We need an electric cargo multirotor for contractors who supply mountain sites and power-line crews. They have to get 100 kg up to places with no road, and a helicopter is hard to book for one load. We'd build about 80 a year. It has to take off from a clearing 3.5 m across. If any one rotor fails with full cargo on, it still has to come down under control. Full-load hover should last at least 8 minutes with a fifth of the charge left.

It travels in a van, so folded it must stand within 1.5 m by 1.5 m, and it may be 1 m high at most, ready to fly. Four people lift it, so 85 kg at most with batteries and no cargo. Crews wear gloves: unfolding must need no tools, nothing may come open in flight, and a part that is let go mustn't slam down on a hand. It works in rain and dust, and we want IP56. Count on landings of 2 g on level ground with the cargo on.

Customers already own the battery packs: 14 cells, 51.8 V, 30 Ah, 190 x 106 x 160 mm give or take 3 mm in length, 6.5 kg, good for 300 A and 450 A in bursts. Use as many as you need, but they must swap by hand. Their cargo hooks bolt on with four M8 on 160 x 280 mm, and a crate 500 mm wide and 350 mm high must fit underneath between the legs.

## Design

**Twelve rotors in a 3.5 m clearing**

Losing a rotor with 100 kg aboard rules the layout. With six single rotors, a failure also means throttling back the opposite one, and the remaining four carry 6/4 = 1.5 times their hover load. Twelve rotors drop to ten, or 1.2 times. Twelve side by side, with 1,016 mm propellers 1,070 mm apart, would sweep 5.15 m. Stacked in pairs on six arms they sweep 2 x 1,070 + 1,016 = 3,156 mm.

Neighbouring discs are 54 mm apart in plan. Four pods lean 4 degrees about their tubes, which brings the closest pair to about 44 mm. Both rotors of an arm turn the same way and neighbouring arms oppose, so the torques cancel.

**Thrust, torque and current**

I size for 176 kg at take-off, which is 144 N a rotor. I estimate 7.8 N m at 2,890 rpm in hover, from a motor rated at 9 N m with a 14 N m peak. Thrust follows torque, so the peak gives 14 / 7.8 = 1.8 times the weight. With ten rotors left, each needs 7.8 x 12/10 = 9.4 N m. That is slightly over rated, so it is for landing and not for flying on.

Shaft power is 12 x 7.8 x 303 rad/s = 28 kW. With losses that is about 600 A at 51.8 V and 715 A at the 44 V of spent packs. Three packs would last between six and seven minutes at the low voltage, so there are four. Then 0.8 x 120 Ah / 715 A = 8 minutes at sea level, and each pack gives 179 A of its 300.

The propeller sits directly on an outrunner, with no reducer. Two 6001 bearings bear on opposite shoulders, so the same motor works upright and inverted. Each blade pulls on its pivot with about 0.14 kg x 0.22 m x (406 rad/s)² = 5.1 kN at full throttle. An M8 bolt through a steel bush, held between a 7075 hub and a top plate, carries this in double shear. The blades fold, since a fixed 1,016 mm propeller would spoil the stowed size.

**Where the arm folds**

The arms fold down. With the joint closer in than about 450 mm from the centre, the tip lamp would hit the floor; farther out, the folded machine grows wider. At 540 mm the lamp hangs about 90 mm up, and the folded blades reach about 1,350 mm across.

The pivot lies 38 mm under the tube's axis. Two rotors at full thrust lift with 518 N, 530 mm out, so the joint sees 275 N m. With the pivot below, this presses the split faces together. A hinge on top would put the same moment, some 4 kN, on the latch. Here the latch carries only the arm's weight: 5.1 kg x 9.81 x 0.53 m over a 74 mm lever is 0.36 kN.

The latch is a toggle that rests 3.7 degrees past centre. Its link is a turnbuckle set to 1 kN, which takes up the play in the pins. A sprung catch hooks under a keeper only when the lever is fully shut.

A released arm has about 26 J to lose. Disc springs press the fork on two friction linings, and the nut is set to 17 N m of drag, which uses up those 26 J in about 88 degrees. The arm's weight starts with 26.5 N m, though, so it still drops, with about 5 J halfway down. A shim under each lining is picked to suit its own fork, because the milled and lining tolerances add up to more than the springs can close.

**Arms and hub**

The arm is 50 x 1.2 mm 7075 tube, which takes clamps and rivets directly. At the end of the root collar, 518 N x 0.713 m gives 369 N m, or about 170 MPa on a section modulus of 2,190 mm³.

Each root socket fills the 58 mm between two laser-cut 7075 plates. It turns the bending into a push in one plate and a pull in the other: 388 N m / 61 mm = 6.4 kN, shared by eight M5 screws a side. Sockets, hinge halves and mounts are sawn from extruded 6061 sections, so the mill has far less to remove than from solid bar.

**Legs, crate and packs**

Four 25 mm legs splay 21 degrees to skids 840 mm apart. At 350 mm above the floor they leave about 560 mm for the crate, and there is about 420 mm of height below the cross tubes.

The payload plate lies on top of the cross tubes, so cargo presses it onto its rings and the screws only locate it. Each ring puts 245 N on a 20 x 2 mm tube, 195 mm from the leg: 48 N m, or about 100 MPa, and twice that in a 2 g landing.

The packs sit above the plate, in a bay that hangs from the hub. They slide out at both ends once they are unplugged and a gate, held by two thumb screws, and a strap are off. The gate's slots suit packs from 186 to 194 mm long. A post on the payload plate steadies the bay fore and aft without hanging cargo on it.

**Processes at 80 a year**

Blades come to 960 of each hand, so they are injection moulded in PPS with 40% glass, their thick eyes and necks cored by narrow slots. The 960 controller cases are gravity die-cast. Leg fittings, four of each kind per aircraft, are investment-cast and bored. The canopy is formed over one raised tool, so all its walls slope.

**Power across a folding joint**

The controllers sit on the tube beside their motors. That puts four power leads through each fold; controllers in the hub would need six phase leads. The leads cross near the pivot in a braided sleeve. The fold takes 45 mm of lead, and two loose turns in the outer tube give 80. In the hub, two copper rings feed twelve keyed sockets. A solid-state switch keeps each pack inlet dead until its own pack is plugged in.

With only their contacts to hold them, a power plug shaken loose would stop a pack or a rotor. In the hub, a laminate bar on a nylon post lies over each pair of plugs. They sit 8 mm deep and can rise only 0.3 mm. At the packs, a hook-and-loop strap runs through the bay's wall and round inlet and plug, with a free end of 20 mm for gloves. At 0.07 N/mm² its lap of 300 mm² holds 21 N, so the loop holds 42 N; the plug and its leads, about 0.1 kg, pull with 10 N at 10 g.

**Assembly and service**

The landing gear is built first, then the hub floor with rings, switch and inner arms. The bay is hung under it, and the top plate closes the hub. Motors are finished on the bench and screwed down through slots in the bell, so one can be changed whole. Outer arms go on their pins next, and their leads plug in through windows in the top plate, where the bars are screwed over them. Avionics, canopy and packs come last.

**Check against the brief**

The model below still lacks the higher hinge drag, the sealing, the gate locks and the landing gear changes called for here. All hold up its release.

- 100 kg cargo: to be tested; the estimated peak thrust is 1.8 times the weight.
- One rotor lost: to be tested. 9.4 N m is over the 9 N m rating, so the landing must be prompt, and the windings' heating worked out.
- Clearing of 3.5 m: met in size, 3,156 mm. That leaves 172 mm all round, so drift in wind is to be tested.
- Hover of 8 minutes: 8 at 44 V, with no margin there. Power grows as weight to the power of 1.5, so each kilogram of potting and covers costs 480 s x 1.5 / 176 = 4 seconds, and thin mountain air costs more. The buyer must name the highest site, and the time there be worked out, then tested.
- Folded 1.5 x 1.5 m: met, about 1,350 mm at the widest.
- Height 1 m: met, 870 mm at the highest blade tip.
- Mass 85 kg: met at an estimated 76 kg with leads and packs, with 9 kg left for the changes. My allowance was 65.6 kg without leads, and it is about 7.6 kg over that.
- No tools: met, as catch, lever and blades move by hand. The catch's small button is to be tested in gloves.
- Nothing opens in flight: met at the arm folds, by the past-centre toggle and its catch, and at the power plugs, by the bars in the hub and the straps at the packs. A motor's plug needs neither, since it sits 7 mm deep and meets the glued lead grommet after 4.5 mm. The pack gates need a lasting lock, since their screws' locking patches wear with each swap. All are to be tested under vibration, and the straps in gloves.
- No slamming: missed, since 17 N m lets the arm drop. The drag must exceed 26.5 N m even with wet or worn linings, so that the arm stays where it is let go; springs and linings have to be sized for that, and lifting the arm then takes at least 53 N m, or 100 N at the rotor. Still to be tested, since it depends on how the nut is set.
- IP56: missed for the whole aircraft. Lamps and controller cases are to be sealed with silicone, which isn't in the model yet, and motors and bay are open: the bearings are ordered with seals, but the windings rely on varnish. The windings must be potted and the bay closed with gasketed covers that gloves can open; how the motors, the packs and the main switch, which is cooled through the bay's roof, then shed their heat has to be worked out.
- Landing at 2 g: not shown. On four feet the plain tubes stay under 7075's yield of about 500 MPa; the cast fittings are to be tested. The skid is the weak spot: 863 N x 129 mm is 111 N m, or 240 MPa. The legs bend with 863 N x sin 21° x 0.46 m = 142 N m, or about 185 MPa, and some three times that at the edge of the rivet hole by the cross tube, so that rivet must move to the leg's front or rear. Landing on two feet first doubles both, and brings the skid close to yield, so it needs a thicker wall.
- Packs, hook pattern and crate: met in size, with room for packs of 186 to 194 mm, M8 clearance holes on 160 x 280 mm, and 560 x 420 mm for the crate. The hook has about 110 mm above the crate; the buyer must give its height. At peak thrust a pack gives an estimated 433 A of its 450, which is to be tested.
- 80 a year: the processes suit it.

design.py (build123d, millimetres) builds the pieces and their assembly, and ends with product, the parts list, where each made piece names the folder of its shop programs. Its other words: bodies: what moves as one, the first standing still; joins: how the copies of a body hold; joints: a tree, each at 0 in the pose drawn; stops: copies that meet at the end of a range; loops: pins that close a linkage; springs: their two ends; cables: drawn only; order: each copy with the way it comes from, and how far; show: about six seconds of the product at work; carries: the load of its use; yearly: how many are made in a year; spec: the ratings, loads, sizes and flows of such a product; drives: what moves each axis; tools: tool points with their payload; balances: it walks, flies, swims or balances. Part 1 of 4:

FILE: design.py
"""Coaxial heavy-lift cargo hexacopter: six folding arms, twelve rotors, 100 kg of cargo. The nose points to -y."""

from functools import cache
from math import acos, asin, atan2, cos, degrees, dist, hypot, radians, sin, sqrt, tan

from build123d import *


# Layout
ARM_Z = 732  # plane of the arms over the floor
ROTOR_R = 1070
HINGE_R = 540
ARM_ANGLES = [0, 60, 120, 180, 240, 300]
POD_LEAN = [0, -4, 4, 0, -4, 4]  # about the tube, mirrored left to right and front to rear; the flight controller mixes by each rotor's true axis
ROTOR_ANGLES = [(95, 93), (96, 99), (95, 94), (90, 91), (90, 88), (92, 92)]  # upper and lower, from the arm
BLADE_SWINGS = [(0, 3), (-2, 0), (6, 4), (2, 4), (5, 4), (0, 2)]  # how far the two blades stand folded toward each other
GLUE_GAP, RUN_GAP, TUBE_GAP = 0.2, 0.05, 0.3  # on the diameter; drawn 50 tube is within 0.15, and 20 and 25 within 0.1 (EN 754-7)
CLEAR = {3: 3.4, 4: 4.5, 5: 5.5, 6: 6.6, 8: 8.5}
PITCH = {3: 0.5, 4: 0.7, 5: 0.8, 6: 1, 8: 1.25, 16: 1}
RIVET_HOLE = 4.1

TUBE_D, LEG_D, SKID_D = 50, 25, 20
ARM_WALL, GEAR_WALL = 1.2, 2

# Hub
ROOT_R, ROOT_L, COLLAR_D, COLLAR_L = 321, 115, 56, 36  # a root socket's shoulder from the centre, its length behind that, and its collar
COLLAR_SEAM, SEAM_W, SEAM_DEPTH = 24, 1.5, 0.6
ROOT_H, ROOT_BORE, ROOT_LAND, ROOT_THREAD = 29, 50.4, (10, 13), 9
ROOT_SCREW_X, ROOT_SCREW_Y, ROOT_RIVET_X = (-8, -41, -74, -107), 23, -90
ROOT_RELIEF = (19, 7)  # length and depth by which the lands are cut down between the screws
TUBE_START = ROOT_R - ROOT_L
PLATE_T, TOP_PLATE_T = 2.5, 3
BELLY_Z, DECK_Z = -ROOT_H - PLATE_T, ROOT_H + TOP_PLATE_T
PLATE_WAIST, PLATE_TIP = (246, 46, 20), (ROOT_R, 32, 3)
WINDOW_R, WINDOW = 121, (90, 42)  # the controllers' plugs go in through these
POST_R, POST_D, POST_THREAD = 205, 8, 10
LEAD_SLOT, LEAD_SLOT_Y, SLOT_LINING, STATUS_HOLE_Y = (40, 22), 65, 2, 52
WHIPS, WHIP, WHIP_STUD = [(-88, -235), (88, 235)], (9, 50), 8  # the radio's antennas hang under the belly, before and behind the packs
STATUS_HOLES, STATUS_GROMMET = [(0, STATUS_HOLE_Y), (0, -STATUS_HOLE_Y)], 6
PACK_LEAD_X, PACK_LEAD_Y, PACK_LEAD_D, PACK_GROMMET = (170, 191), 135, 9.5, 16  # plus and minus, 25 mm2

# Canopy
CANOPY_T, CANOPY_DRAFT = 1.8, 3  # as drawn from 2.5 sheet
CANOPY_TIP, CANOPY_SHOULDER = (333, 34.5), (274, 57.5)
SKIRT_Z, RIM_Z, STEP_Z, GROOVE_Z, CROWN_Z, NOSE_Z = -41, 38, 45, 54, 66, 92
CANOPY_FLAT = CANOPY_SHOULDER[0] * cos(radians(30)) + CANOPY_SHOULDER[1] * sin(radians(30))
STEP_HALF = [(104, -250), (234, -22), (234, 22), (60, 250)]
CROWN_HALF = [(60, -165), (136, -20), (136, 12), (44, 130)]
NOSE_HALF_W, NOSE_BACK = 62, -140
GROOVE_HALF_W, CANOPY_BLEND = 14, 8
ARM_OPENING, OPENING_TOP = 58, 30
ANTENNA_R, ANTENNA_D, ANTENNA_HOLE, ANTENNA_TOP = 274, 22, 26, 95
LUG_LEG, LUG_T, LUG_L, LUG_SCREW_R = 20, 4, 24, 254
LUG_SHIFTS = [25, 0, -25] * 2  # along each side, clear of the bay
SEAL_H, SEAL_T, SEAL_GAP = 10, 5, 3.4  # foam, squeezed 32%
PAD_T, PAD_FOOT, PAD_HOLE = 8, -ROOT_H - SEAL_H, COLLAR_D - 2  # foam round the arm roots, 4% under the collar

# Arm hinge, about the middle of its split
SLEEVE_D, INNER_SLEEVE_L, OUTER_SLEEVE_L = 56, 60, 74
TUBE_STOP, HINGE_BORE, BORE_CHAMFER, HINGE_RIVET_X = 12, 42, 1, 26
RIB_FLAT, TOP_RIB_W, LOW_RIB_W = 28.5, 14, 26
PIVOT_Z, PIVOT_D, HINGE_BUSH_D = -38, 8, 10
KNUCKLE_R, TONGUE_W, SIDE_PLAY, KNUCKLE_ROOM, KNUCKLE_CORNER = 9, 12, 0.2, -26.8, 2.1
FOLD, HEEL_R, HEEL_ROOT = 95, 19, 18  # the heels of both halves meet over their whole width, out to this radius from the pivot, and end the fold
# The nut is set until the fold drags with 17 N m: that takes up the 26 J of an arm that is let go, and keeps a folded arm from swinging
LINING, PIVOT_L = (8.2, 18, 1), 30  # a friction lining on each side of the tongue
SHIM_T = 0.3  # a shim under each lining, picked to leave 0.02 to 0.08 in its own fork, which the springs can close; both are bonded with epoxy
PIVOT_SPRING, PIVOT_SPRINGS, PIVOT_SQUEEZE = (8.2, 16, 0.9, 1.25), 4, 0.26  # DIN 2093 A 16, nested under the head: 4 kN, of which the cheeks take 0.7
EAR_Z, EAR_SCREW_Z, EAR_SCREWS = -37.5, -32.5, (11, 22)  # screws from the sleeve's mouth
SLIT_W, SLIT_SAW, SLIT_Z, SLIT_L = 1.5, 40, -44, 26
RING_BORE, RING_CORD, RING_GROOVE = 45, 2, (22.8, 25.5, 1.55)  # the groove stretches the ring, which stays in it when the arm is folded

# Latch: a toggle whose link is a turnbuckle. It is set to 1 kN, which takes up the play of all four pins and clamps the split faces, and locked by its nut
LEVER_PIN, LINK_PIN = (-8, 35), (9, 36)
LEVER_L, LEVER_W, LEVER_WEB, LEVER_TOP = 76, 20, 7.8, 10
EYE_R, EYE_T, EYE_L, EYE_THREAD = 6, 6, 25, 16  # DIN 444 M5 x 25
LINK_FLATS, LINK_START, LINK_SLEEVE, LINK_NUT = 8, 15.5, 30, 2.5
PIN_D, PIN_RUN, PIN_TIGHT = 5, 5.05, 4.98
KNEE_Z = RIB_FLAT + EYE_R  # the link's eye rests on the rib, 3.7 degrees past centre
KNEE = (LEVER_PIN[0] + sqrt(LEVER_L**2 - (KNEE_Z - LEVER_PIN[1]) ** 2), KNEE_Z)
LINK_L = dist(LINK_PIN, KNEE)

# Safety catch in the lever, from the knee: it clicks under a keeper on the outer sleeve only when the lever is shut, and a thumb frees it
CATCH_PIN, CATCH_PIN_D, CATCH_W, CATCH_WINDOW = (9.5, 3.5), 3, 8, (6.5, 14.8)
CATCH_HOOK, CATCH_TAIL, CATCH_BUTTON, TAB_UNDERSIDE = (9.3, -6.2), (19.2, -2), (9.6, 12.5), 0.4
SPRING_X, SPRING_D, SPRING_WIRE, SPRING_L, SPRING_FREE, SPRING_HOLE = 17.5, 3, 0.35, 6, 7.6, 3.3
KEEPER_L, KEEPER_H = 5, 3.4

# Pod, about the rotor axis on the tube's axis
MOUNT_L, MOUNT_D, MOUNT_TOP, MOUNT_FLANGE, MOUNT_HALF_W, MOUNT_GAP = 96, 56, 35, 22, 26, 0.5
MOUNT_SCREWS, MOUNT_SCREW_Z, MOUNT_THREAD_Y = (-24, 0, 24), 30.2, 12
BAND_HOLES, BAND_SLOT = (-12, 12, 36), (8, 36)
COLLAR_SLOT_X, COLLAR_SLOT_Z, COLLAR_SLOT = -40, (-13, 0, 13), (5, 10)
FLANGE_POCKET_X, FLANGE_POCKET = (-12, 12, 37), (13, 8, 1)
SEAT_POCKET = (15, 16.5, 6)  # under the motor, open to the split so that it drains
MOUNT_STEP = -35
MOTOR_SCREWS = [(x, y) for x in (-14, 14) for y in (-21, 21)]
ESC_X, ESC_L, ESC_W, ESC_WALL, CASE_FILLET = -118, 112, 48, 2.5, 1.5
TRAY_Z, TRAY_T, TRAY_SCREWS = 27, 2, [(-42, -21), (-42, 21)]
ESC_Z, ESC_EAVE, ESC_TOP, ESC_RIDGE = TRAY_Z + TRAY_T, 44, 50, 57
SADDLE_X, SADDLE_W, SADDLE_H, SADDLE_T, ESC_SCREW_Y = (ESC_X - 51, ESC_X + 51), 46, 6, 8, 19
ESC_SCREWS, ESC_SEAT, ESC_COUNTERBORE = [(x, s * ESC_SCREW_Y) for x in SADDLE_X for s in (-1, 1)], 41, 6
CASE_RIBS, CASE_BEAD, CASE_BAND, TRAY_TAB = (-12, -6, 0, 6, 12), (0.8, 5), (9, 15), (6, 24)  # the bead round the rim, the band near the motor's end, and the tray's tab
LEAD_X, LEAD_HOLE = -88, 25  # the controller's plug, 23.3 across its corners, passes end on
PHASE_Z, PHASE_Y, PHASE_D = 39.6, (-7.5, 0, 7.5), 5.5  # 6 mm2 in silicone
PHASE_NOTCH, PHASE_SEAL_T, PHASE_SQUEEZE = (26, 43.6), 4, 0.5
PHASE_PLUG_X, PHASE_PLUG, PHASE_NOSE = -82, (12, 24, 10), (21, 7)
LAMP_D, HOLDER_T, HOLDER_SPIGOT, LENS_H, LENS_T, LENS_FLUTES = 58, 6, 10, 15, 2.5, 18
FACE_FLUTE_R, FACE_FLUTE = 21.2, (5.6, 3.4, 0.6)
LAMP_SCREW_R, LAMP_BOARD_D, HOLDER_HOLE, PCB_T, PCB_HOLE = 15, 44, 16, 1.6, 3.2

# Motor, heights from the tube's axis
MOTOR_D, RING_BORE_D = 114, 110
BASE_FOOT_D, BASE_D, BASE_FLOOR, BASE_CONE, BASE_TOP = 88, 112, 39, 43, 45
VENTS, VENT_W, VENT_R = 30, 6, (45, 54.5)
BASE_SPOKES, BASE_SPOKE_W, BASE_WINDOW = 8, 5, (30, 41)
EXIT_W, EXIT_X, EXIT_SEAL_X, TAIL_X = 27, -37, -50, -43  # the notch for the leads, the place of its grommet, and where the leads leave the windings
TOWER_D, TOWER_FOOT_D, TOWER_TOP, TOWER_BORE = 36, 41, 68, 24
BEARING = (12, 28, 8)  # 6001-2RS, sealed on both sides, clearance C3
BEARING_Z = (38, 60)
STATOR_D, STATOR_Z, STATOR_H, END_TURN, TEETH, MAGNETS = 105, 49, 24, 2.5, 36, 42
RING_Z, CAP_Z, CAP_RIM, FAN_FLOOR, CAP_TOP = 46, 77, 79.5, 80.5, 83
SPOKES, SPOKE_W, CAP_WINDOW = 12, 4, (32.5, 51)
OPENING_W, OPENING_SPAN = 8.4, 19  # under the cover, for the motor's four screws
SHAFT_D = BEARING[0] + 0.005  # k5
SHAFT_TOP, CAP_BORE_TOP, SHAFT_THREAD, SPIGOT_D, SPIGOT_TOP = 78.5, 79, 12, 18, 87  # the screw clamps cap, inner rings and spacer against the head
SHAFT_HEAD_D, SHAFT_HEAD_T, SHAFT_LEAD, SHAFT_RELIEF = 16, 2, 0.6, 0.5
SHAFT_WAIST, SHAFT_KEY, SHAFT_KEY_DEPTH = 11.8, 5, 4  # a hexagon key holds the shaft while its screw is tightened
SPACER_D, SPACER_BORE, SPACER_Z = 16, 12.1, BEARING_Z[0] + BEARING[2]
COVER_T = 1.5

# Propeller
PROP_D, BLADE_PIVOT, ROOT_D, ROOT_T, BUSH_D, WASHER_T = 1016, 39, 32, 13, 12, 1
WASHER_D, DISC_SPRING = 30, (12.2, 25, 0.7, 1.6)  # DIN 2093 C 25, pressed to 1.0: 580 N, so that a blade holds 1.9 N m
HUB_Z, HUB_FORK, HUB_WING, HUB_TOP = CAP_TOP + COVER_T, 93, 103, 109
HUB_BLOCK, HUB_WAIST, HUB_SPAN, HUB_SEAT = 30, 20, 54, 92
HUB_WINDOW_W, HUB_WINDOW_Z = 10, 94
HUB_SCREWS, HUB_COUNTERBORE = [(x, y) for x in (-8, 8) for y in (-20, 20)], 8
HUB_HOLES, HUB_HOLE_D, HUB_POCKET, HUB_THREAD = [(0, -20), (0, 20)], 5, 7, 10
BOLT_HOLE, SUNK_HEAD = 8.1, 9
PLATE_SCREW_X, PROP_PLATE_T, PROP_PAD_T, PROP_PAD_D = 9.5, 4, 6, 24
BLADE_Z = HUB_FORK + WASHER_T + ROOT_T / 2
BLADE_L = PROP_D / 2 - BLADE_PIVOT
BLADE_ROWS = [  # from the pivot: place, leading edge, trailing edge, twist, thickness
    (6, 14.5, 14.5, 0, 11), (26, 16, 17, 7, 10), (52, 20, 27, 17, 6.6), (88, 27, 40, 20, 4.7), (135, 33, 39, 17, 4.6),
    (200, 31, 34, 14, 4.6), (270, 27, 28, 11, 4.3), (340, 23, 23, 9, 3.6), (400, 19, 18, 8, 2.8), (445, 15, 14, 7, 2.1), (BLADE_L, 8, 9, 7, 1.6)]
BLADE_EDGE, BLADE_CAMBER = 1, 0.03
GROOVES = [(0.15, 11.8), (0.33, 15.2), (0.51, 16.2), (0.69, 15)]  # place along the chord, and start: the thick neck is cored from below
GROOVE_X, NECK_RIB, NECK_SKIN = (26, 52, 78), 4, 3.3
EYE_WEB, EYE_SLOT_W, EYE_LOOP = 3, 1.4, (10.7, 8.6)  # the loop's radius, and where its legs end
EYE_SLOTS = [(0, 9.4, 13.8), (5.3, 6.6, 12.8), (-5.3, 6.6, 12.8)]  # across, from and to
BLADE_FOLD = (-103.8, 106.7)  # trailing and leading edge against the hub's wing

# Landing gear
FOOT_D, FOOT_WAIST, FOOT_L, FOOT_LIP, FOOT_GRIP = 42, 35, 46, 6, 19.4
SKID_X, SKID_Z, SKID_L = 420, FOOT_D / 2, 664
LEG_Y, SPLAY = 172, 21
FITTING_WALL, SKID_TEE_L, SKID_TEE_H, LEG_START = 2.5, 34, 58, 18
SOCKET_L, SOCKET_FLOOR, SOCKET_FLANGE, SOCKET_T, SOCKET_SCREW = 62, 14, 46, 6, (11, 17)
CROSS_Z, CROSS_TEE_L, BRANCH_L, BRANCH_FLOOR = ARM_Z - 283, 52, 72, 20
BRANCH_SCREWS, FITTING_EAR_W, FITTING_EAR = (-63, -47), 12, 4
TEE_RIVET, SOCKET_RIVET, BRANCH_RIVET = 42, 30, 55  # a socket has two, square to its slit
SOCKET_RIB, GUSSET_HOLE, GUSSET_HOLE_D = (21, 21), (-15, -16.5), 4
LEG_TOP_S = (ARM_Z + BELLY_Z - SKID_Z) / cos(radians(SPLAY))  # along the leg from the skid
CROSS_S = (CROSS_Z - SKID_Z) / cos(radians(SPLAY))
SOCKET_X, CROSS_X = (SKID_X - s * sin(radians(SPLAY)) for s in (LEG_TOP_S, CROSS_S))
LEG_L = LEG_TOP_S - SOCKET_FLOOR - LEG_START
CROSS_L = 2 * (CROSS_X - BRANCH_FLOOR)
RING_X, RING_D, RING_T, RING_SCREW, RING_THREAD, SLEEVE_OD = (61, 147), 34, 6, 10.5, 7, 32
PAYLOAD_PLATE, PAYLOAD_T, PAYLOAD_HOLES = (260, 380), 4, (160, 280)  # thickness and holes

# Battery bay, heights from the plane of the arms
BAY_HALF_L, BAY_TOP_HALF_L, BAY_HALF_W, BAY_KNEE, BAY_BOTTOM, BAY_T = 246, 212, 122, -140, -243, 3
RAIL, RAIL_WALL_SCREWS, RAIL_FLOOR_SCREWS = 8, (-200, 0, 200), (-225, 15, 225)
FLOOR_Z = BAY_BOTTOM + RAIL
WALL_SLOT_PITCH, WALL_SLOT_Z, WALL_SLOT_L = 51, -145, 104
HANGER_L, HANGER_H, HANGER_W, HANGER_T = 150, 40, 20, 2
HANGER_TOP_X, HANGER_TOP_Y, HANGER_WALL_X, HANGER_WALL_Z = 52, 12, 65, -61
HANGER_RECESS_X, HANGER_RECESS = 36, (44, 9, 0.5)
PANEL_D, PANEL_HOLE, PANEL_HEAD, STATUS_D = 16, 16.2, (18, 2), 8  # M16 x 1 barrels of the status lamp and the stop button
BUTTON_D, BUTTON_TRAVEL = 12, 2.5
INLET_X, INLET_Z, INLET, INLET_SCREW = 231, -195, (30, 16, 46), 17
PACK_NOSE, PACK_PINS, INLET_PIN = (38, 10), 25, (7, 8)
INLET_WELL, INLET_WEB = 12, 3  # each pin ends 4 down a well of its own, too narrow for a finger
PACK, PACK_X, PACK_HANDLE = (190, 106, 160), 125, (20, 80, 20, 110)  # the handle's reach, span, width and height
STOP_L, STOP_LEG, STOP_T, STOP_RIVET = 160, 15, 2, (8.5, 66)
GATE_LEG, GATE_SCREW, GATE_TRAVEL, GATE_NUT_HOLE = 20, (12, 66), 4, 6.4  # it suits packs from 186 to 194 long
CUSHION_H, CUSHION_T, CUSHION_GAP, LINER_T = 12, 6, 4, 0.5  # foam, squeezed 33%, and the film that the packs slide on
BAY_POST_D, BAY_POST_L, BAY_POST_FOOT, BAY_POST_THREAD, POST_GROMMET = 12, 55, (18, 10), 9, 16
STRAP_X, STRAP_W, STRAP_T, STRAP_SLOT = 150, 25, 1.5, 5
PLUG_STRAP_W, PLUG_STRAP_SLOT, PLUG_STRAP_TAB = 10, (16, 4), 20  # it passes between the two leads

# Electrics
BUS_T, BUS_POST_H = 2, 10
BUS_Z = -ROOT_H + BUS_POST_H
PLUS_RING, MINUS_RING = (70, 95.5), (98.5, 122)
PLUG_R, PLUG_Y, PLUG_PINS, PLUG_PIN_D = 96, 14, 13, 6
BUS_SOCKET, BUS_PLUG, BUS_NOSE = (25, 12, 14), (25, 12, 12), (21, 8.4, 8)
BAR_R, BAR, BAR_STEP, BAR_POST_H = 88, (12, 40, 4), 1.3, 25  # a bar over each pair of plugs, 0.3 clear of them
PLUS_POSTS, MINUS_POSTS = (83, (30, 150, 270)), (110, (90, 200, 340))
SWITCH, SWITCH_BOSS, SWITCH_SCREW_Y, SWITCH_FOOT = (68, 60, 26), 6, 36, 7
OUTPUT_X, TERMINAL_Y = 45, 14
FEED_Z = -ROOT_H + SWITCH[2] + SWITCH_BOSS
FUSE, FUSE_BLADE, FUSE_Y, FUSE_ARM = (11, 3.8, 8.8), (2.8, 0.8, 7.5, 8.1), (59.5, 65), (16, 68, 9)  # mini blade fuses, ISO 8820-3 type F, under the rear slot of the top plate
PLUS_LUG, MINUS_LUG, LUG_ANGLE, CLINCH_HOLE = (23, 16), (95, 55), 37, 8.7
CABLE_LUG = (14, 2, 27, 9)  # palm's width and thickness, hole to end, barrel
BOARD, BOARD_HOLE, STANDOFF_H, BOARD_PLUG = 100, 45, 6, 43
STATUS_PLUG, BACKUP_PLUG = (-9, -24), (9, -24)
BOARD_Z = DECK_Z + STANDOFF_H
DECK, DECK_Y, DECK_SCREW, DAMPER_H, DECK_T = (92, 62), -190, (40, 25), 14, 2
MODULE, MODULE_EAR = (48, 36, 16), 29
MODULE_AT = {"Power manager": (0, 100, 0), "RTK receiver": (0, -100, 0), "Radio": (-88, -51, 120), "Avionics supply": (88, -51, 60)}

LOW, HIGH = (Align.CENTER, Align.CENTER, Align.MIN), (Align.CENTER, Align.CENTER, Align.MAX)
LEAN = Rot(0, -SPLAY, 0)


# ---------------------------------------------------------------- sketching aids

def turn(x, y, angle):
    a = radians(angle)
    return x * cos(a) - y * sin(a), x * sin(a) + y * cos(a)


def four(x, y):
    return [(x, y), (-x, y), (-x, -y), (x, -y)]


def outline(*corners):
    """A face through corners (x, y) or (x, y, radius)."""
    spots, edges, ends = [Vector(*c[:2]) for c in corners], [], []
    for k, corner in enumerate(corners):
        p = spots[k]
        if len(corner) < 3 or not corner[2]:
            ends.append((p, None, p))
            continue
        a, b = (spots[k - 1] - p).normalized(), (spots[(k + 1) % len(spots)] - p).normalized()
        half, r = acos(a.dot(b)) / 2, corner[2]
        ends.append((p + a * r / tan(half), p + (a + b).normalized() * (r / sin(half) - r), p + b * r / tan(half)))
    for (start, middle, end), (following, _, _) in zip(ends, ends[1:] + ends[:1]):
        if middle is not None:
            edges.append(Edge.make_three_point_arc(start, middle, end))
        if (following - end).length > 1e-6:
            edges.append(Edge.make_line(end, following))
    face = Face(Wire(edges))
    return face if face.normal_at().Z > 0 else -face


def turned(*corners):
    """A solid of revolution about z, through corners (r, z)."""
    return Solid.revolve(Plane.XZ * outline(*corners), 360, Axis.Z)


def blind_thread(d, depth):
    """The room of a tapped hole from z = 0 down, with the drill's run-out under it."""
    core, drilled = (d - PITCH[d]) / 2, depth + 2 * PITCH[d]
    return turned((0, 0), (d / 2, 0), (d / 2, -depth), (core, -depth), (core, -drilled), (0, -drilled - core * tan(radians(20))))


def blended(part, radius):
    """A casting with its inside corners rounded."""
    corners = []
    for edge in part.edges():
        normals = [face.normal_at(edge @ 0.5) for face in part.faces() if edge in face.edges()]
        if len(normals) == 2 and normals[0].dot(normals[1]) < 0.97 and part.is_inside(edge @ 0.5 + (normals[0] - normals[1]).normalized() * 0.1):
            corners.append(edge)
    return part.fillet(radius, corners)


def slit(start, end):
    """What the slitting saw takes out of the plane y = 0, as its middle runs between two points (x, z)."""
    with BuildPart() as cut:
        with BuildSketch(Plane.XZ):
            SlotCenterPoint([(a + b) / 2 for a, b in zip(start, end)], end, SLIT_SAW)
        extrude(amount=SLIT_W / 2, both=True)
    return cut.part


def star(*corners):
    """The six-pointed outline whose arm along x has these corners (r, half width, radius), tip last."""
    arm = [(r, -t, *rest) for r, t, *rest in corners] + list(corners[::-1])
    return [(*turn(r, t, angle), *rest) for angle in ARM_ANGLES for r, t, *rest in arm]


def mirrored(half):
    return half + [(-x, y) for x, y in half[::-1]]


def inset(points, amounts):
    """An anticlockwise polygon with each side moved inward by its amount."""
    lines, out = [], []
    for (p, q), d in zip(zip(points, points[1:] + points[:1]), amounts):
        nx, ny = (p[1] - q[1]) / dist(p, q), (q[0] - p[0]) / dist(p, q)
        lines.append((nx, ny, nx * p[0] + ny * p[1] + d))
    for (a, b, c), (d, e, f) in zip(lines[-1:] + lines[:-1], lines):
        out.append(((c * e - b * f) / (a * e - b * d), (a * f - c * d) / (a * e - b * d)))
    return out


# ---------------------------------------------------------------- canopy

def tier(points, top, bottom, slopes, wall):
    """A terrace with the outline `points` at its top and sides that slope out, less the wall all round."""
    rings = [[Vector(x, y, z) for x, y in inset(points, [wall / cos(radians(s)) - (top - z) * tan(radians(s)) for s in slopes])] for z in (bottom, top - wall)]
    sides = [[rings[0][k - 1], rings[0][k], rings[1][k], rings[1][k - 1]] for k in range(len(points))]
    return Solid(Shell([Face(Wire.make_polygon(f)) for f in sides + [rings[0][::-1], rings[1]]]))


def softened(solid, radius):
    return solid.fillet(radius, [e for e in solid.edges() if e.center().Z > solid.bounding_box().min.Z + 0.01])


@cache
def canopy_body(wall=0, bottom=SKIRT_Z):
    """The canopy's outside, or with a wall the room inside it."""
    nose_front = -CANOPY_FLAT + (NOSE_Z - RIM_Z) * tan(radians(CANOPY_DRAFT))
    groove = outline(*[(s * (GROOVE_HALF_W + wall * tan(radians(27.5)) + h * tan(radians(55))), GROOVE_Z - wall + h, 0 if h else CANOPY_BLEND + wall)
                       for s, h in ((-1, 0), (1, 0), (1, 20), (-1, 20))])
    with BuildPart() as crown:
        add(softened(tier(mirrored(CROWN_HALF), CROWN_Z, RIM_Z - 4, [42, 48, 50, 66, 50, 48, 42, 20], wall), 20 - wall))
        extrude(Plane.XZ.offset(-NOSE_BACK + 8) * groove, amount=-400, mode=Mode.SUBTRACT)
    with BuildPart() as body:
        add(softened(tier(star(CANOPY_SHOULDER, CANOPY_TIP), RIM_Z, bottom, [CANOPY_DRAFT] * 24, wall), 4 - wall))
        add(softened(tier(mirrored(STEP_HALF), STEP_Z, RIM_Z - 6, [50] * 7 + [20], wall), 8 - wall))
        add(crown.part)
        step = body.faces().filter_by_position(Axis.Z, STEP_Z - wall - 0.01, STEP_Z - wall + 0.01).sort_by(SortBy.AREA)[-1]
        fillet(step.inner_wires().edges(), CANOPY_BLEND + wall)
        add(softened(tier(mirrored([(NOSE_HALF_W, nose_front), (NOSE_HALF_W, NOSE_BACK)]), NOSE_Z, RIM_Z - 10, [12, 30, 12, CANOPY_DRAFT], wall), 15 - wall))
    return body.part


@cache
def make_canopy():
    with BuildPart() as canopy:
        add(canopy_body())
        add(canopy_body(CANOPY_T, SKIRT_Z - 1), mode=Mode.SUBTRACT)
        with Locations((0, 0, OPENING_TOP)), PolarLocations(CANOPY_TIP[0], 6):
            Box(30, ARM_OPENING, 80, align=HIGH, mode=Mode.SUBTRACT)
        with Locations((ANTENNA_R, 0, RIM_Z), (-ANTENNA_R, 0, RIM_Z)):
            Hole(ANTENNA_HOLE / 2, 5)
    return canopy.part


def skirt_inside(z):
    return CANOPY_FLAT + (RIM_Z - z) * tan(radians(CANOPY_DRAFT)) - CANOPY_T / cos(radians(CANOPY_DRAFT))


LUG_R = skirt_inside(LUG_LEG - ROOT_H)


@cache
def make_canopy_lug():
    with BuildPart() as lug:
        extrude(Plane.XZ * outline((0, 0), (0, LUG_LEG), (LUG_T, LUG_LEG), (LUG_T, LUG_T), (LUG_LEG, LUG_T), (LUG_LEG, 0)), amount=LUG_L / 2, both=True)
        with Locations((LUG_R - LUG_SCREW_R, 0, 0)):
            Hole(4 / 2)
    return lug.part


def rim_offset(z):
    """How far the inside of the skirt lies beyond the canopy's outline at that height."""
    return skirt_inside(z) - CANOPY_FLAT


@cache
def make_canopy_seal():  # from one arm root to the next
    room = [tier(star(CANOPY_SHOULDER, CANOPY_TIP), RIM_Z, SKIRT_Z, [CANOPY_DRAFT] * 24, wall) for wall in (CANOPY_T, CANOPY_T + SEAL_T)]
    with BuildPart() as seal:
        extrude(Plane.XY.offset(-ROOT_H) * outline((0, 0), (ROOT_R, 0), (ROOT_R, ROOT_R * tan(radians(30))), turn(ROOT_R, 0, 60)), amount=-SEAL_H)
        add(room[0], mode=Mode.INTERSECT)
        add(room[1], mode=Mode.SUBTRACT)
    return seal.part


def pad_corners():
    (r0, y0), (r1, y1), top = CANOPY_SHOULDER, CANOPY_TIP, RIM_Z - CANOPY_T
    taper = atan2(y0 - y1, r1 - r0)
    low, high = (y1 + (r1 - ROOT_R - PAD_T) * tan(taper) + rim_offset(z) / cos(taper) for z in (PAD_FOOT, top))
    return [(-low, PAD_FOOT, 1), (low, PAD_FOOT, 1), (high, top, 2.5), (-high, top, 2.5)]


@cache
def make_root_pad():
    with BuildPart() as pad:
        with BuildSketch():
            add(outline(*pad_corners()))
            Circle(PAD_HOLE / 2, mode=Mode.SUBTRACT)
        extrude(amount=PAD_T)
    return pad.part


# ---------------------------------------------------------------- hub

def pairs(places, y):
    return [(x, s * y) for x in places for s in (-1, 1)]


ROOT_SCREWS = pairs(ROOT_SCREW_X, ROOT_SCREW_Y)
FRAME_SCREWS = [turn(ROOT_R + x, y, angle) for angle in ARM_ANGLES for x, y in ROOT_SCREWS]
SIDES = [angle + 30 for angle in ARM_ANGLES]
POSTS = [turn(POST_R, 0, angle) for angle in SIDES]
PACK_LEADS = [spot for x in PACK_LEAD_X for spot in four(x, PACK_LEAD_Y)]
SOCKET_SCREWS = [(x + dx, y + dy) for x, y in four(SOCKET_X, LEG_Y) for dx, dy in four(*SOCKET_SCREW)]
HANGER_SCREWS = four(HANGER_TOP_X, BAY_HALF_W + BAY_T + HANGER_TOP_Y)
LUG_SCREWS = [turn(LUG_SCREW_R, shift, angle) for angle, shift in zip(SIDES, LUG_SHIFTS)]
BUS_POSTS = [turn(r, 0, angle) for r, angles in (PLUS_POSTS, MINUS_POSTS) for angle in angles]
SWITCH_SCREWS = [(18, SWITCH_SCREW_Y), (-18, -SWITCH_SCREW_Y)]
BOARD_SCREWS = four(BOARD_HOLE, BOARD_HOLE)
DAMPERS = [(x, DECK_Y + y) for x, y in four(*DECK_SCREW)]
MODULE_SCREWS = [(x + turn(s, 0, angle)[0], y + turn(s, 0, angle)[1]) for x, y, angle in MODULE_AT.values() for s in (-MODULE_EAR, MODULE_EAR)]
ANTENNAS = [(ANTENNA_R, 0), (-ANTENNA_R, 0)]
LEAD_SLOTS = pairs([0], LEAD_SLOT_Y)


@cache
def make_bottom_plate():
    room = SEAL_GAP - rim_offset(-ROOT_H - PLATE_T / 2)
    corners = inset(star(CANOPY_SHOULDER, CANOPY_TIP), [room, CANOPY_TIP[0] - ROOT_R, room, room] * 6)
    with BuildPart() as plate:
        with BuildSketch():
            add(outline(*[(*corner, r) for corner, r in zip(corners, (5, 1, 1, 5) * 6)]))
            with Locations(*FRAME_SCREWS):
                Circle(CLEAR[5] / 2, mode=Mode.SUBTRACT)
            with Locations(*POSTS, *SOCKET_SCREWS, *HANGER_SCREWS, *LUG_SCREWS, *BUS_POSTS, *SWITCH_SCREWS):
                Circle(CLEAR[4] / 2, mode=Mode.SUBTRACT)
            with Locations(*PACK_LEADS):
                Circle(PACK_GROMMET / 2, mode=Mode.SUBTRACT)
            with Locations(*STATUS_HOLES):
                Circle(STATUS_GROMMET / 2, mode=Mode.SUBTRACT)
            with Locations(*WHIPS):
                Circle(CLEAR[6] / 2, mode=Mode.SUBTRACT)
        extrude(amount=PLATE_T)
    return plate.part


@cache
def make_top_plate():
    with BuildPart() as plate:
        with BuildSketch():
            add(outline(*star(PLATE_WAIST, PLATE_TIP)))
            with PolarLocations(WINDOW_R, 6):
                RectangleRounded(*WINDOW, 6, mode=Mode.SUBTRACT)
            with Locations(*LEAD_SLOTS):
                SlotOverall(*LEAD_SLOT, mode=Mode.SUBTRACT)
            with Locations(*FRAME_SCREWS):
                Circle(CLEAR[5] / 2, mode=Mode.SUBTRACT)
            with Locations(*POSTS):
                Circle(CLEAR[4] / 2, mode=Mode.SUBTRACT)
            with Locations(*BOARD_SCREWS, *DAMPERS, *MODULE_SCREWS, *ANTENNAS):
                Circle(3 / 2, mode=Mode.SUBTRACT)
        extrude(amount=TOP_PLATE_T)
    return plate.part


@cache
def root_section():
    with BuildSketch() as section:
        Circle(COLLAR_D / 2)
        with Locations(*four(ROOT_SCREW_Y, ROOT_H - ROOT_LAND[1] / 2)):
            RectangleRounded(*ROOT_LAND, 1)
        fillet([v for v in section.vertices() if abs(hypot(v.X, v.Y) - COLLAR_D / 2) < 0.01 and abs(v.Y) > 1], 1)
        Circle(ROOT_BORE / 2, mode=Mode.SUBTRACT)
    return section.sketch


def root_reliefs():
    with BuildSketch() as reliefs:
        with Locations(*pairs([(a + b) / 2 for a, b in zip(ROOT_SCREW_X, ROOT_SCREW_X[1:])], ROOT_SCREW_Y + 1)):
            RectangleRounded(ROOT_RELIEF[0], 2 * ROOT_LAND[0] + 2, 5.2)
    return reliefs.sketch


@cache
def make_root_socket():
    """It stands between both plates in one piece, and turns the arm's bending into a push in one and a pull in the other."""
    with BuildPart() as socket:
        extrude(Plane.YZ * root_section(), amount=-ROOT_L)
        with Locations(Rot(0, 90, 0)):
            add(turned((ROOT_BORE / 2, 0), (COLLAR_D / 2, 0), (COLLAR_D / 2, COLLAR_L), (ROOT_BORE / 2 + 0.5, COLLAR_L), (ROOT_BORE / 2, COLLAR_L - 0.5)))
            with Locations((0, 0, COLLAR_SEAM)):
                add(make_ring(COLLAR_D - 2 * SEAM_DEPTH, COLLAR_D + 1, SEAM_W), mode=Mode.SUBTRACT)
        with Locations(Pos(0, 0, ROOT_H), Rot(180, 0, 0) * Pos(0, 0, ROOT_H)), Locations(*ROOT_SCREWS):
            add(blind_thread(5, ROOT_THREAD), mode=Mode.SUBTRACT)
        for s in (1, -1):
            extrude(Pos(0, 0, s * ROOT_H) * root_reliefs(), amount=-s * ROOT_RELIEF[1], mode=Mode.SUBTRACT)
        with Locations(Plane.XZ.offset(COLLAR_D / 2)), Locations((ROOT_RIVET_X, 0)):
            Hole(RIVET_HOLE / 2, 5)
    return socket.part


def post(d, length, thread, depth):
    r, h = d / 2, length / 2
    with BuildPart() as part:
        add(turned((0, -h), (r - 0.5, -h), (r, 0.5 - h), (r, h - 0.5), (r - 0.5, h), (0, h)))
        with Locations(Pos(0, 0, h), Rot(180, 0, 0) * Pos(0, 0, h)):
            add(blind_thread(thread, depth), mode=Mode.SUBTRACT)
    return part.part


@cache
def make_spacer_post():
    return post(POST_D, 2 * ROOT_H, 4, POST_THREAD)


# ---------------------------------------------------------------- tubes

INNER_TUBE_L = HINGE_R - TUBE_STOP - TUBE_START
OUTER_TUBE_START = HINGE_R + TUBE_STOP - ROTOR_R
LEG_RIVETS, TOP_RIVET = (TEE_RIVET, CROSS_S), LEG_TOP_S - SOCKET_RIVET


def tube(d, plane, start, length):
    with BuildPart() as stock:
        with BuildSketch(plane.offset(start)):
            Circle(d / 2)
            Circle(d / 2 - (ARM_WALL if d == TUBE_D else GEAR_WALL), mode=Mode.SUBTRACT)
        extrude(amount=length)
    return stock.part


@cache
def make_inner_tube():
    with BuildPart() as arm:
        add(tube(TUBE_D, Plane.YZ, TUBE_START, INNER_TUBE_L))
        with Locations(Plane.XZ.offset(TUBE_D / 2)), Locations((ROOT_R + ROOT_RIVET_X, 0)):
            Hole(RIVET_HOLE / 2, 5)
        with Locations((HINGE_R - HINGE_RIVET_X, 0, TUBE_D / 2)):
            Hole(RIVET_HOLE / 2, 5)
    return arm.part


def hinge_rivet_frame(lean):
    return Rot(-lean, 0, 0) * Pos(HINGE_R + HINGE_RIVET_X - ROTOR_R, 0, TUBE_D / 2)


@cache
def make_outer_tube(lean):
    """The angle between its rivet holes, for the hinge and for the mount, sets the pod's lean."""
    with BuildPart() as arm:
        add(tube(TUBE_D, Plane.YZ, OUTER_TUBE_START, MOUNT_L / 2 - OUTER_TUBE_START))
        with Locations((LEAD_X, 0)):
            Hole(LEAD_HOLE / 2)
        with Locations(Plane.XZ), Locations((BAND_HOLES[1], 0)):
            Hole(RIVET_HOLE / 2)
        with Locations(hinge_rivet_frame(lean)):
            Hole(RIVET_HOLE / 2, 5)
    return arm.part


@cache
def make_leg():
    with BuildPart() as leg:
        add(tube(LEG_D, Plane.XY, LEG_START, LEG_L))
        with Locations(Plane.YZ.offset(LEG_D / 2)), Locations(*[(0, s) for s in LEG_RIVETS]):
            Hole(RIVET_HOLE / 2, 5)
        with Locations(Plane.XZ), Locations((0, TOP_RIVET)):
            Hole(RIVET_HOLE / 2)
    return leg.part


@cache
def make_skid():
    with BuildPart() as skid:
        add(tube(SKID_D, Plane.XZ, -SKID_L / 2, SKID_L))
        with Locations(Plane.YZ.offset(SKID_D / 2)), Locations((LEG_Y, 0), (-LEG_Y, 0)):
            Hole(RIVET_HOLE / 2, 5)
    return skid.part


@cache
def make_cross_tube():
    with BuildPart() as cross:
        add(tube(SKID_D, Plane.YZ, -CROSS_L / 2, CROSS_L))
        with Locations(*[(s * (CROSS_X - BRANCH_RIVET), 0, -SKID_D / 2) for s in (1, -1)]):
            Hole(RIVET_HOLE / 2, 5)
    return cross.part


# ---------------------------------------------------------------- arm hinge

FORK_DEPTH, CHEEK_RELIEF = KNUCKLE_R + 2, KNUCKLE_R + 0.7
LINING_Y = TONGUE_W / 2 + SHIM_T
FORK_W = 2 * (LINING_Y + LINING[2]) + RUN_GAP
RIB_TOP, RIB_BOTTOM = LINK_PIN[1] + 6.5, PIVOT_Z - 13.5


@cache
def hinge_section():
    """The extrusion that both halves are cut from."""
    with BuildSketch() as section:
        Circle(SLEEVE_D / 2)
        Rectangle(TOP_RIB_W, RIB_TOP, align=(Align.CENTER, Align.MIN))
        Rectangle(LOW_RIB_W, -RIB_BOTTOM, align=(Align.CENTER, Align.MAX))
        Circle(HINGE_BORE / 2 - 1, mode=Mode.SUBTRACT)
    return section.sketch


def under_pivot(r, angle, beside=0):
    """A place r from the pivot, swung by the angle from straight down toward the half's own sleeve."""
    x, z = turn(beside, -r, angle)
    return x, PIVOT_Z + z


def heel():
    """The heel's face points at the pivot and leans by half the fold, so that the two lie flat on each other; from it the outline runs round the knuckle."""
    throat = FOLD / 2 - 22
    return [(HEEL_ROOT, -RIB_FLAT, 4.5), (*under_pivot(HEEL_R, FOLD / 2, 3.5), 4), (*under_pivot(HEEL_R, FOLD / 2), 1),
            (*under_pivot(KNUCKLE_R / cos(radians(FOLD / 2 - throat)), FOLD / 2), 4.5), (*under_pivot(KNUCKLE_R / cos(radians(45 + throat / 2)), throat / 2 - 45), KNUCKLE_R)]


def hinge_side(way, length, pin):
    """A half's outline seen along the pivot: knuckle, heel, clamp ears, the lug for a latch pin and, on the outer half, the keeper for the safety catch."""
    ear, lug, top, tip = (length - EAR_SCREWS[0] + 5.5, length - EAR_SCREWS[1] - 5.5), abs(pin[0]), RIB_FLAT + KEEPER_H, length + KEEPER_L
    keeper = [(length - 1.6, RIB_FLAT, EYE_R + 0.5), (length + 0.8, top, 0.5), (tip - 2.2, top, 0.5), (tip, RIB_FLAT + 0.5), (tip, RIB_FLAT)] if way > 0 else []
    side = [(0, RIB_FLAT), (lug - 5.5, pin[1] + 5.5, 4.5), (lug + 5.5, pin[1] + 5.5, 4.5), (lug + 5.5, RIB_FLAT, 4.5), *keeper, (length, RIB_FLAT), (length, -RIB_FLAT),
            (ear[0], -RIB_FLAT, 4.5), (ear[0], EAR_Z, 4), (ear[1], EAR_Z, 4), (ear[1], -RIB_FLAT, 4.5), *heel(),
            (-KNUCKLE_R, PIVOT_Z + KNUCKLE_R, KNUCKLE_R - 4), (0, PIVOT_Z + KNUCKLE_R)]
    return outline(*[(way * x, *rest) for x, *rest in side])


def hinge_slit(way, length):
    return (way * (length + SLIT_SAW / 2), SLIT_Z), (way * (length - SLIT_L), SLIT_Z)


def knuckle_room(y, width):
    """What is cleared beside or within a knuckle, seen along the arm."""
    return outline((y - width / 2, KNUCKLE_ROOM, KNUCKLE_CORNER), (y - width / 2, RIB_BOTTOM - 8), (y + width / 2, RIB_BOTTOM - 8), (y + width / 2, KNUCKLE_ROOM, KNUCKLE_CORNER))


FORK_ROOM = [knuckle_room(0, FORK_W)]
CHEEK_ROOMS = [knuckle_room(s * (TONGUE_W / 2 + 8), 16) for s in (1, -1)]
TUBE_SEAT = TUBE_D + TUBE_GAP


def hinge_half(way, length, pin):
    """A slit sleeve that runs from the split along way. A rivet clocks it on its tube."""
    with BuildPart() as half:
        extrude(Plane.YZ * hinge_section(), amount=length + KEEPER_L + 1, both=True)
        extrude(Plane.XZ * hinge_side(way, length, pin), amount=SLEEVE_D, both=True, mode=Mode.INTERSECT)
        with Locations(Rot(0, way * 90, 0)):
            add(turned((0, 0), (HINGE_BORE / 2 + BORE_CHAMFER, 0), (HINGE_BORE / 2, BORE_CHAMFER), (HINGE_BORE / 2, TUBE_STOP), (TUBE_SEAT / 2, TUBE_STOP),
                       (TUBE_SEAT / 2, length - 0.5), (TUBE_SEAT / 2 + 0.5, length), (0, length)), mode=Mode.SUBTRACT)
        add(slit(*hinge_slit(way, length)), mode=Mode.SUBTRACT)
        with Locations(Plane.XZ), Locations(*[(way * (length - x), EAR_SCREW_Z) for x in EAR_SCREWS]):
            Hole(4 / 2)
            Cylinder(CLEAR[4] / 2, LOW_RIB_W, align=LOW, mode=Mode.SUBTRACT)
        with Locations(Plane.XZ), Locations(pin):
            Hole(PIN_TIGHT / 2)
        with Locations((way * HINGE_RIVET_X, 0, RIB_FLAT)):
            Hole(RIVET_HOLE / 2, 6)
    return half.part


@cache
def make_inner_hinge():
    inside, outside, depth = RING_GROOVE
    with BuildPart() as half:
        add(hinge_half(-1, INNER_SLEEVE_L, LEVER_PIN))
        extrude(Plane.YZ.offset(-FORK_DEPTH) * FORK_ROOM[0], amount=30, mode=Mode.SUBTRACT)
        with Locations(Plane.XZ), Locations((0, PIVOT_Z)):
            Hole((PIVOT_D + RUN_GAP) / 2)
        with BuildSketch(Plane.YZ):  # groove for the rubber ring
            Circle(outside)
            Circle(inside, mode=Mode.SUBTRACT)
        extrude(amount=-depth, mode=Mode.SUBTRACT)
    return half.part


@cache
def make_outer_hinge():
    with BuildPart() as half:
        add(hinge_half(1, OUTER_SLEEVE_L, LINK_PIN))
        for room in CHEEK_ROOMS:
            extrude(Plane.YZ.offset(CHEEK_RELIEF) * room, amount=-30, mode=Mode.SUBTRACT)
        with Locations((LINK_PIN[0], 0, RIB_FLAT)):
            Box(2 * HINGE_RIVET_X, EYE_T + SIDE_PLAY, 20, align=LOW, mode=Mode.SUBTRACT)
        with Locations(Plane.XZ), Locations((0, PIVOT_Z)):
            Hole(HINGE_BUSH_D / 2)
    return half.part


def lever_room(start, end, width, radius):
    """A pocket in the lever, seen from below, between two places from the knee."""
    return Pos(LEVER_L + (start + end) / 2, 0) * RectangleRounded(end - start, width + 2 * SIDE_PLAY, radius)


LEVER_CHANNEL = lever_room(-LEVER_L - 15, -8, TOP_RIB_W, 3.2)
KNEE_CHANNEL, BUTTON_WINDOW = lever_room(-14, CATCH_WINDOW[1], CATCH_W, 2.2), lever_room(*CATCH_WINDOW, CATCH_W, 2.2)
SPRING_TOP = CATCH_TAIL[1] + SPRING_L

@cache
def make_latch_lever():
    tab = [(-12, 1.5, 5), (-5, -5, 3), (3.2, -5, 4.9), (6.9, TAB_UNDERSIDE, 3.2), (21.2, TAB_UNDERSIDE, 3.2), (23.8, -1.2, 4), (30, 0.3), (29.6, 2.5), (23.6, 1.2, 4.8), (13.3, LEVER_TOP, 5.4)]
    with BuildPart() as lever:
        extrude(Plane.XZ * outline((-5, LEVER_TOP, 2), (-5, -5, 4.9), (5, -5, 3), (12, 1.5, 5), *[(LEVER_L + x, *rest) for x, *rest in tab]), amount=LEVER_W / 2, both=True)
        for room, floor in ((LEVER_CHANNEL, LEVER_WEB), (KNEE_CHANNEL, LEVER_WEB), (BUTTON_WINDOW, LEVER_TOP)):
            extrude(Plane.XY.offset(floor) * room, amount=-20, mode=Mode.SUBTRACT)
        with Locations((LEVER_L + SPRING_X, 0, SPRING_TOP)):
            Cylinder(SPRING_HOLE / 2, SPRING_L, align=HIGH, mode=Mode.SUBTRACT)
        with Locations(Plane.XZ):
            Hole(PIN_RUN / 2)
            with Locations((LEVER_L, 0)):
                Hole(PIN_TIGHT / 2)
            with Locations((LEVER_L + CATCH_PIN[0], CATCH_PIN[1])):
                Hole((CATCH_PIN_D - PIN_D + PIN_TIGHT) / 2)
    return lever.part


@cache
def make_safety_catch():
    """Heel under the lever's web, hook with its lead-in, tail for the spring, and button"""
    (tip, grip), (tail, seat), (front, top) = CATCH_HOOK, CATCH_TAIL, CATCH_BUTTON
    left, right = CATCH_PIN[0] - CATCH_PIN_D, CATCH_PIN[0] + CATCH_PIN_D
    with BuildPart() as catch:
        extrude(Plane.XZ * outline((left - 2, LEVER_WEB), (left - 2, 6.4), (left, 5.2, 1.1), (left, 2.7, 2),
                                   (tip + 3.9, grip, 1.1), (tip, grip), (tip, grip - 0.5), (tip + 1.5, grip - 2.4), (14.5, grip - 2.4, 1),
                                   (tail, seat - 1.8, 1), (tail, seat), (right, seat, 1.1),
                                   (right, top, 1.2), (front, top, 1.2), (front, LEVER_WEB, 1.1)), amount=CATCH_W / 2, both=True)
        with Locations(Plane.XZ), Locations(CATCH_PIN):
            Hole((CATCH_PIN_D + RUN_GAP) / 2)
    return catch.part


@cache
def make_catch_spring():  # it presses with 2.3 N
    return make_ring(SPRING_D - 2 * SPRING_WIRE, SPRING_D, SPRING_L)


def link_angle(fold):
    """How far the link has swung on the outer sleeve when the arm is folded so far."""
    x, z = turn(LEVER_PIN[0], LEVER_PIN[1] - PIVOT_Z, fold)
    dx, dz = x - LINK_PIN[0], z + PIVOT_Z - LINK_PIN[1]
    span = hypot(dx, dz)
    return degrees(atan2(dz, dx)) % 360 - degrees(acos((LINK_L**2 + span**2 - LEVER_L**2) / (2 * LINK_L * span))) - slope(LINK_PIN, KNEE)


def slope(p, q):
    return degrees(atan2(q[1] - p[1], q[0] - p[0]))


# ---------------------------------------------------------------- pod

@cache
def mount_section():
    with BuildSketch() as section:
        Circle(MOUNT_D / 2)
        with Locations(*[(0, s * (MOUNT_TOP + MOUNT_FLANGE) / 2) for s in (1, -1)]):
            RectangleRounded(2 * MOUNT_HALF_W, MOUNT_TOP - MOUNT_FLANGE, 1)
        Circle(TUBE_D / 2, mode=Mode.SUBTRACT)
        split(bisect_by=Plane.YZ.offset(MOUNT_GAP))
        fillet([v for v in section.vertices() if abs(hypot(v.X, v.Y) - MOUNT_D / 2) < 0.01 and abs(v.Y) > 1], 0.5)
    return section.sketch


def flange_pockets():
    with BuildSketch() as pockets:
        with Locations(*pairs(FLANGE_POCKET_X, (MOUNT_TOP + MOUNT_FLANGE) / 2)):
            RectangleRounded(*FLANGE_POCKET[:2], 2.2)
    return pockets.sketch


def seat_pockets():
    with BuildSketch() as pockets:
        with Locations(*[(x, SEAT_POCKET[1] / 4) for x in FLANGE_POCKET_X]):
            RectangleRounded(SEAT_POCKET[0], 1.5 * SEAT_POCKET[1], 4.2)
    return pockets.sketch


def band_slots():
    with BuildSketch() as slots:
        with Locations(*[(x, 0) for x in MOUNT_SCREWS]):
            SlotOverall(BAND_SLOT[1], BAND_SLOT[0], rotation=90)
        with Locations(*[(COLLAR_SLOT_X, z) for z in COLLAR_SLOT_Z]):
            SlotOverall(COLLAR_SLOT[1], COLLAR_SLOT[0], rotation=90)
    return slots.sketch


@cache
def make_mount_half():
    with BuildPart() as half:
        extrude(Plane.YZ * mount_section(), amount=MOUNT_L / 2, both=True)
        with Locations(*[(MOUNT_STEP, 0, s * (TRAY_Z + 10)) for s in (1, -1)]):
            Box(20, 80, 20, align=(Align.MAX, Align.CENTER, Align.CENTER), mode=Mode.SUBTRACT)
        for s in (1, -1):
            extrude(Pos(0, 0, s * MOUNT_TOP) * seat_pockets(), amount=-s * SEAT_POCKET[2], mode=Mode.SUBTRACT)
        extrude(Plane.XZ * band_slots(), amount=-MOUNT_D, mode=Mode.SUBTRACT)
        with BuildSketch(Plane.XZ):
            with Locations(*[(x, 0) for x in BAND_HOLES]):
                Circle(RIVET_HOLE / 2)
            with Locations(*[(x, MOUNT_SCREW_Z) for x in MOUNT_SCREWS]):
                Circle(CLEAR[4] / 2)
            with Locations(*[(x, -MOUNT_SCREW_Z) for x in MOUNT_SCREWS]):
                Circle(4 / 2)
        extrude(amount=-MOUNT_D, mode=Mode.SUBTRACT)
        extrude(Plane.XZ.offset(-MOUNT_HALF_W) * flange_pockets(), amount=FLANGE_POCKET[2], mode=Mode.SUBTRACT)
        with Locations(*[Pos(x, MOUNT_HALF_W, -MOUNT_SCREW_Z) * Rot(-90, 0, 0) for x in MOUNT_SCREWS]):
            Hole(CLEAR[4] / 2, MOUNT_HALF_W - MOUNT_THREAD_Y)
        for d, screws in ((4, MOTOR_SCREWS), (3, TRAY_SCREWS)):
            with Locations(*[(x, y, s * (MOUNT_FLANGE + 10)) for x, y in screws if y > 0 for s in (1, -1)]):
                Cylinder(d / 2, 20, mode=Mode.SUBTRACT)
    return half.part


SEAT_R = (BEARING[1] - 0.02) / 2  # N7 for a 6001
TOWER_R, DISH_R = (TOWER_D - RUN_GAP) / 2, VENT_R[0] - 2
BASE_UNDERSIDE = [(BASE_FOOT_D / 2, MOUNT_TOP), (BASE_D / 2, BASE_CONE), (BASE_D / 2, BASE_TOP)]
BASE_TOWER = [(TOWER_R - 0.5, TOWER_TOP), (TOWER_R, TOWER_TOP - 0.5), (TOWER_R, STATOR_Z), (TOWER_FOOT_D / 2, STATOR_Z), (TOWER_FOOT_D / 2, BASE_TOP)]
UPPER_SEAT = [(SEAT_R + 0.5, TOWER_TOP), (SEAT_R, TOWER_TOP - 0.5), (SEAT_R, BEARING_Z[1]), (TOWER_BORE / 2, BEARING_Z[1])]
LOWER_SEAT = [(SEAT_R + 0.5, MOUNT_TOP), (SEAT_R, MOUNT_TOP + 0.5), (SEAT_R, BEARING_Z[0] + BEARING[2]), (TOWER_BORE / 2, BEARING_Z[0] + BEARING[2])]


def between_spokes(count, width, inside, outside):
    """The room between two spokes, from one radius to another."""
    half = 180 / count
    apex = width / 2 / sin(radians(half))
    with BuildSketch() as room:
        Polygon((apex, 0), (apex + 80, -80 * tan(radians(half))), (apex + 80, 80 * tan(radians(half))), align=None)
        Circle(outside, mode=Mode.INTERSECT)
        Circle(inside, mode=Mode.SUBTRACT)
        fillet([v for v in room.vertices() if abs(v.Y) > 1], 3.5)
    return room.sketch


VENT_ANGLES = [k * 360 / VENTS for k in range(VENTS) if abs(k - VENTS / 2) > 1]  # the leads' notch takes the place of three vents and two windows
WINDOW_ANGLES = [(k + 0.5) * 360 / BASE_SPOKES for k in range(1 - BASE_SPOKES // 2, BASE_SPOKES // 2 - 1)]


def base_window():
    return between_spokes(BASE_SPOKES, BASE_SPOKE_W, *BASE_WINDOW)


def lead_exit():
    return outline((-MOTOR_D / 2 - 8, -EXIT_W / 2), (EXIT_X, -EXIT_W / 2, 3.5), (EXIT_X, EXIT_W / 2, 3.5), (-MOTOR_D / 2 - 8, EXIT_W / 2))


@cache
def make_motor_base():
    window, notch = base_window(), lead_exit()
    with BuildPart() as base:
        add(turned(*BASE_UNDERSIDE, *BASE_TOWER[::-1], *UPPER_SEAT, *LOWER_SEAT[::-1]))
        with BuildSketch(Plane.XY.offset(BASE_FLOOR)):
            Circle(DISH_R)
            Circle(TOWER_FOOT_D / 2, mode=Mode.SUBTRACT)
        extrude(amount=BASE_TOP - BASE_FLOOR, mode=Mode.SUBTRACT)
        with BuildSketch(Plane.XY.offset(MOUNT_TOP)):
            with Locations(*[Rot(0, 0, angle) * Pos(sum(VENT_R) / 2, 0) for angle in VENT_ANGLES]):
                SlotOverall(VENT_R[1] - VENT_R[0], VENT_W)
            with Locations(*[Rot(0, 0, angle) for angle in WINDOW_ANGLES]):
                add(window)
            add(notch)
            with Locations(*MOTOR_SCREWS):
                Circle(CLEAR[4] / 2)
        extrude(amount=BASE_TOP - MOUNT_TOP, mode=Mode.SUBTRACT)
    return base.part


def lead_grommet(corners):
    with BuildPart() as grommet:
        with BuildSketch():
            add(outline(*corners))
            with Locations(*[(y, PHASE_Z) for y in PHASE_Y]):
                Circle(PHASE_D / 2, mode=Mode.SUBTRACT)
        extrude(amount=PHASE_SEAL_T)
    return grommet.part


EXIT_SEAL = [(x, (MOUNT_TOP + BASE_TOP) / 2 + z, 1) for x, z in four(EXIT_W / 2 + PHASE_SQUEEZE, (BASE_TOP - MOUNT_TOP) / 2)]


@cache
def make_motor_grommet():  # it holds the leads 3 mm clear of the base; slit down to its holes for them
    return lead_grommet(EXIT_SEAL)


def fan_passage(outside):
    """The room between two spokes of the bell cap, out to that radius."""
    return between_spokes(SPOKES, SPOKE_W, CAP_WINDOW[0], outside)


def screw_openings():
    """Four curved slots, through which the finished motor is screwed to its mount."""
    x, y = MOTOR_SCREWS[-1]
    with BuildSketch() as openings:
        for spot in four(y, x):
            with BuildLine(mode=Mode.PRIVATE) as middle:
                CenterArc((0, 0), hypot(x, y), slope((0, 0), spot) - OPENING_SPAN / 2, OPENING_SPAN)
            SlotArc(middle.edge(), OPENING_W)
    return openings.sketch


CAP_FOOT, CAP_BORE_R, RIM_R, SPIGOT_R = BEARING_Z[1] + BEARING[2], BEARING[0] / 2 + 0.01, (RING_BORE_D - RUN_GAP) / 2, (SPIGOT_D - RUN_GAP) / 2
CAP_UNDERSIDE = [(8, CAP_FOOT), (8, CAP_FOOT + 1), (12, CAP_FOOT + 3), (12, CAP_Z), (RIM_R - 0.5, CAP_Z), (RIM_R, CAP_Z + 0.5), (RIM_R, CAP_RIM), (MOTOR_D / 2, CAP_RIM), (MOTOR_D / 2, CAP_TOP)]
CAP_SPIGOT = [(SPIGOT_R - 0.5, SPIGOT_TOP), (SPIGOT_R, SPIGOT_TOP - 0.5), (SPIGOT_R, CAP_TOP)]
CAP_BORE = [(CAP_BORE_R + 0.3, CAP_FOOT), (CAP_BORE_R, CAP_FOOT + 0.3), (CAP_BORE_R, CAP_BORE_TOP)]
PASSAGES = ((FAN_FLOOR, MOTOR_D / 2 + 8), (CAP_Z, CAP_WINDOW[1]))  # floor and outer radius


@cache
def make_bell_cap():
    with BuildPart() as cap:
        add(turned(*CAP_UNDERSIDE, *CAP_SPIGOT[::-1], (CLEAR[6] / 2, SPIGOT_TOP), (CLEAR[6] / 2, CAP_BORE_TOP), *CAP_BORE[::-1]))
        for floor, outside in PASSAGES:
            passage = fan_passage(outside)
            with BuildSketch(Plane.XY.offset(floor)):
                with PolarLocations(0, SPOKES):
                    add(passage)
            extrude(amount=CAP_TOP - floor, mode=Mode.SUBTRACT)
        extrude(Plane.XY.offset(CAP_Z) * screw_openings(), amount=CAP_TOP - CAP_Z, mode=Mode.SUBTRACT)
        with Locations(*HUB_SCREWS):
            Hole(4 / 2, 100)
    return cap.part


WAIST_Z = (SPACER_Z + 1, BEARING_Z[1] - 1)


@cache
def make_motor_shaft():
    r, foot, head, under = SHAFT_D / 2, BEARING_Z[0], SHAFT_HEAD_D / 2, BEARING_Z[0] - SHAFT_HEAD_T
    with BuildPart() as shaft:
        relief = [(r - SHAFT_RELIEF, foot, SHAFT_RELIEF), (r - SHAFT_RELIEF, foot + 2 * SHAFT_RELIEF, SHAFT_RELIEF), (r, foot + 2 * SHAFT_RELIEF)]
        add(turned((0, under), (head - 0.3, under), (head, under + 0.3), (head, foot), *relief, (r, SHAFT_TOP - SHAFT_LEAD), (r - SHAFT_LEAD, SHAFT_TOP), (0, SHAFT_TOP)))
        with Locations((0, 0, SHAFT_TOP)):
            add(blind_thread(6, SHAFT_THREAD), mode=Mode.SUBTRACT)
        with Locations((0, 0, WAIST_Z[0])):
            add(make_ring(SHAFT_WAIST, SHAFT_HEAD_D, WAIST_Z[1] - WAIST_Z[0]), mode=Mode.SUBTRACT)
        with Locations((0, 0, under)):
            Cylinder(SHAFT_KEY / 2, SHAFT_KEY_DEPTH + 1.5, align=LOW, mode=Mode.SUBTRACT)
        add(hexagon(SHAFT_KEY + RUN_GAP, SHAFT_KEY_DEPTH, under + SHAFT_KEY_DEPTH), mode=Mode.SUBTRACT)
    return shaft.part
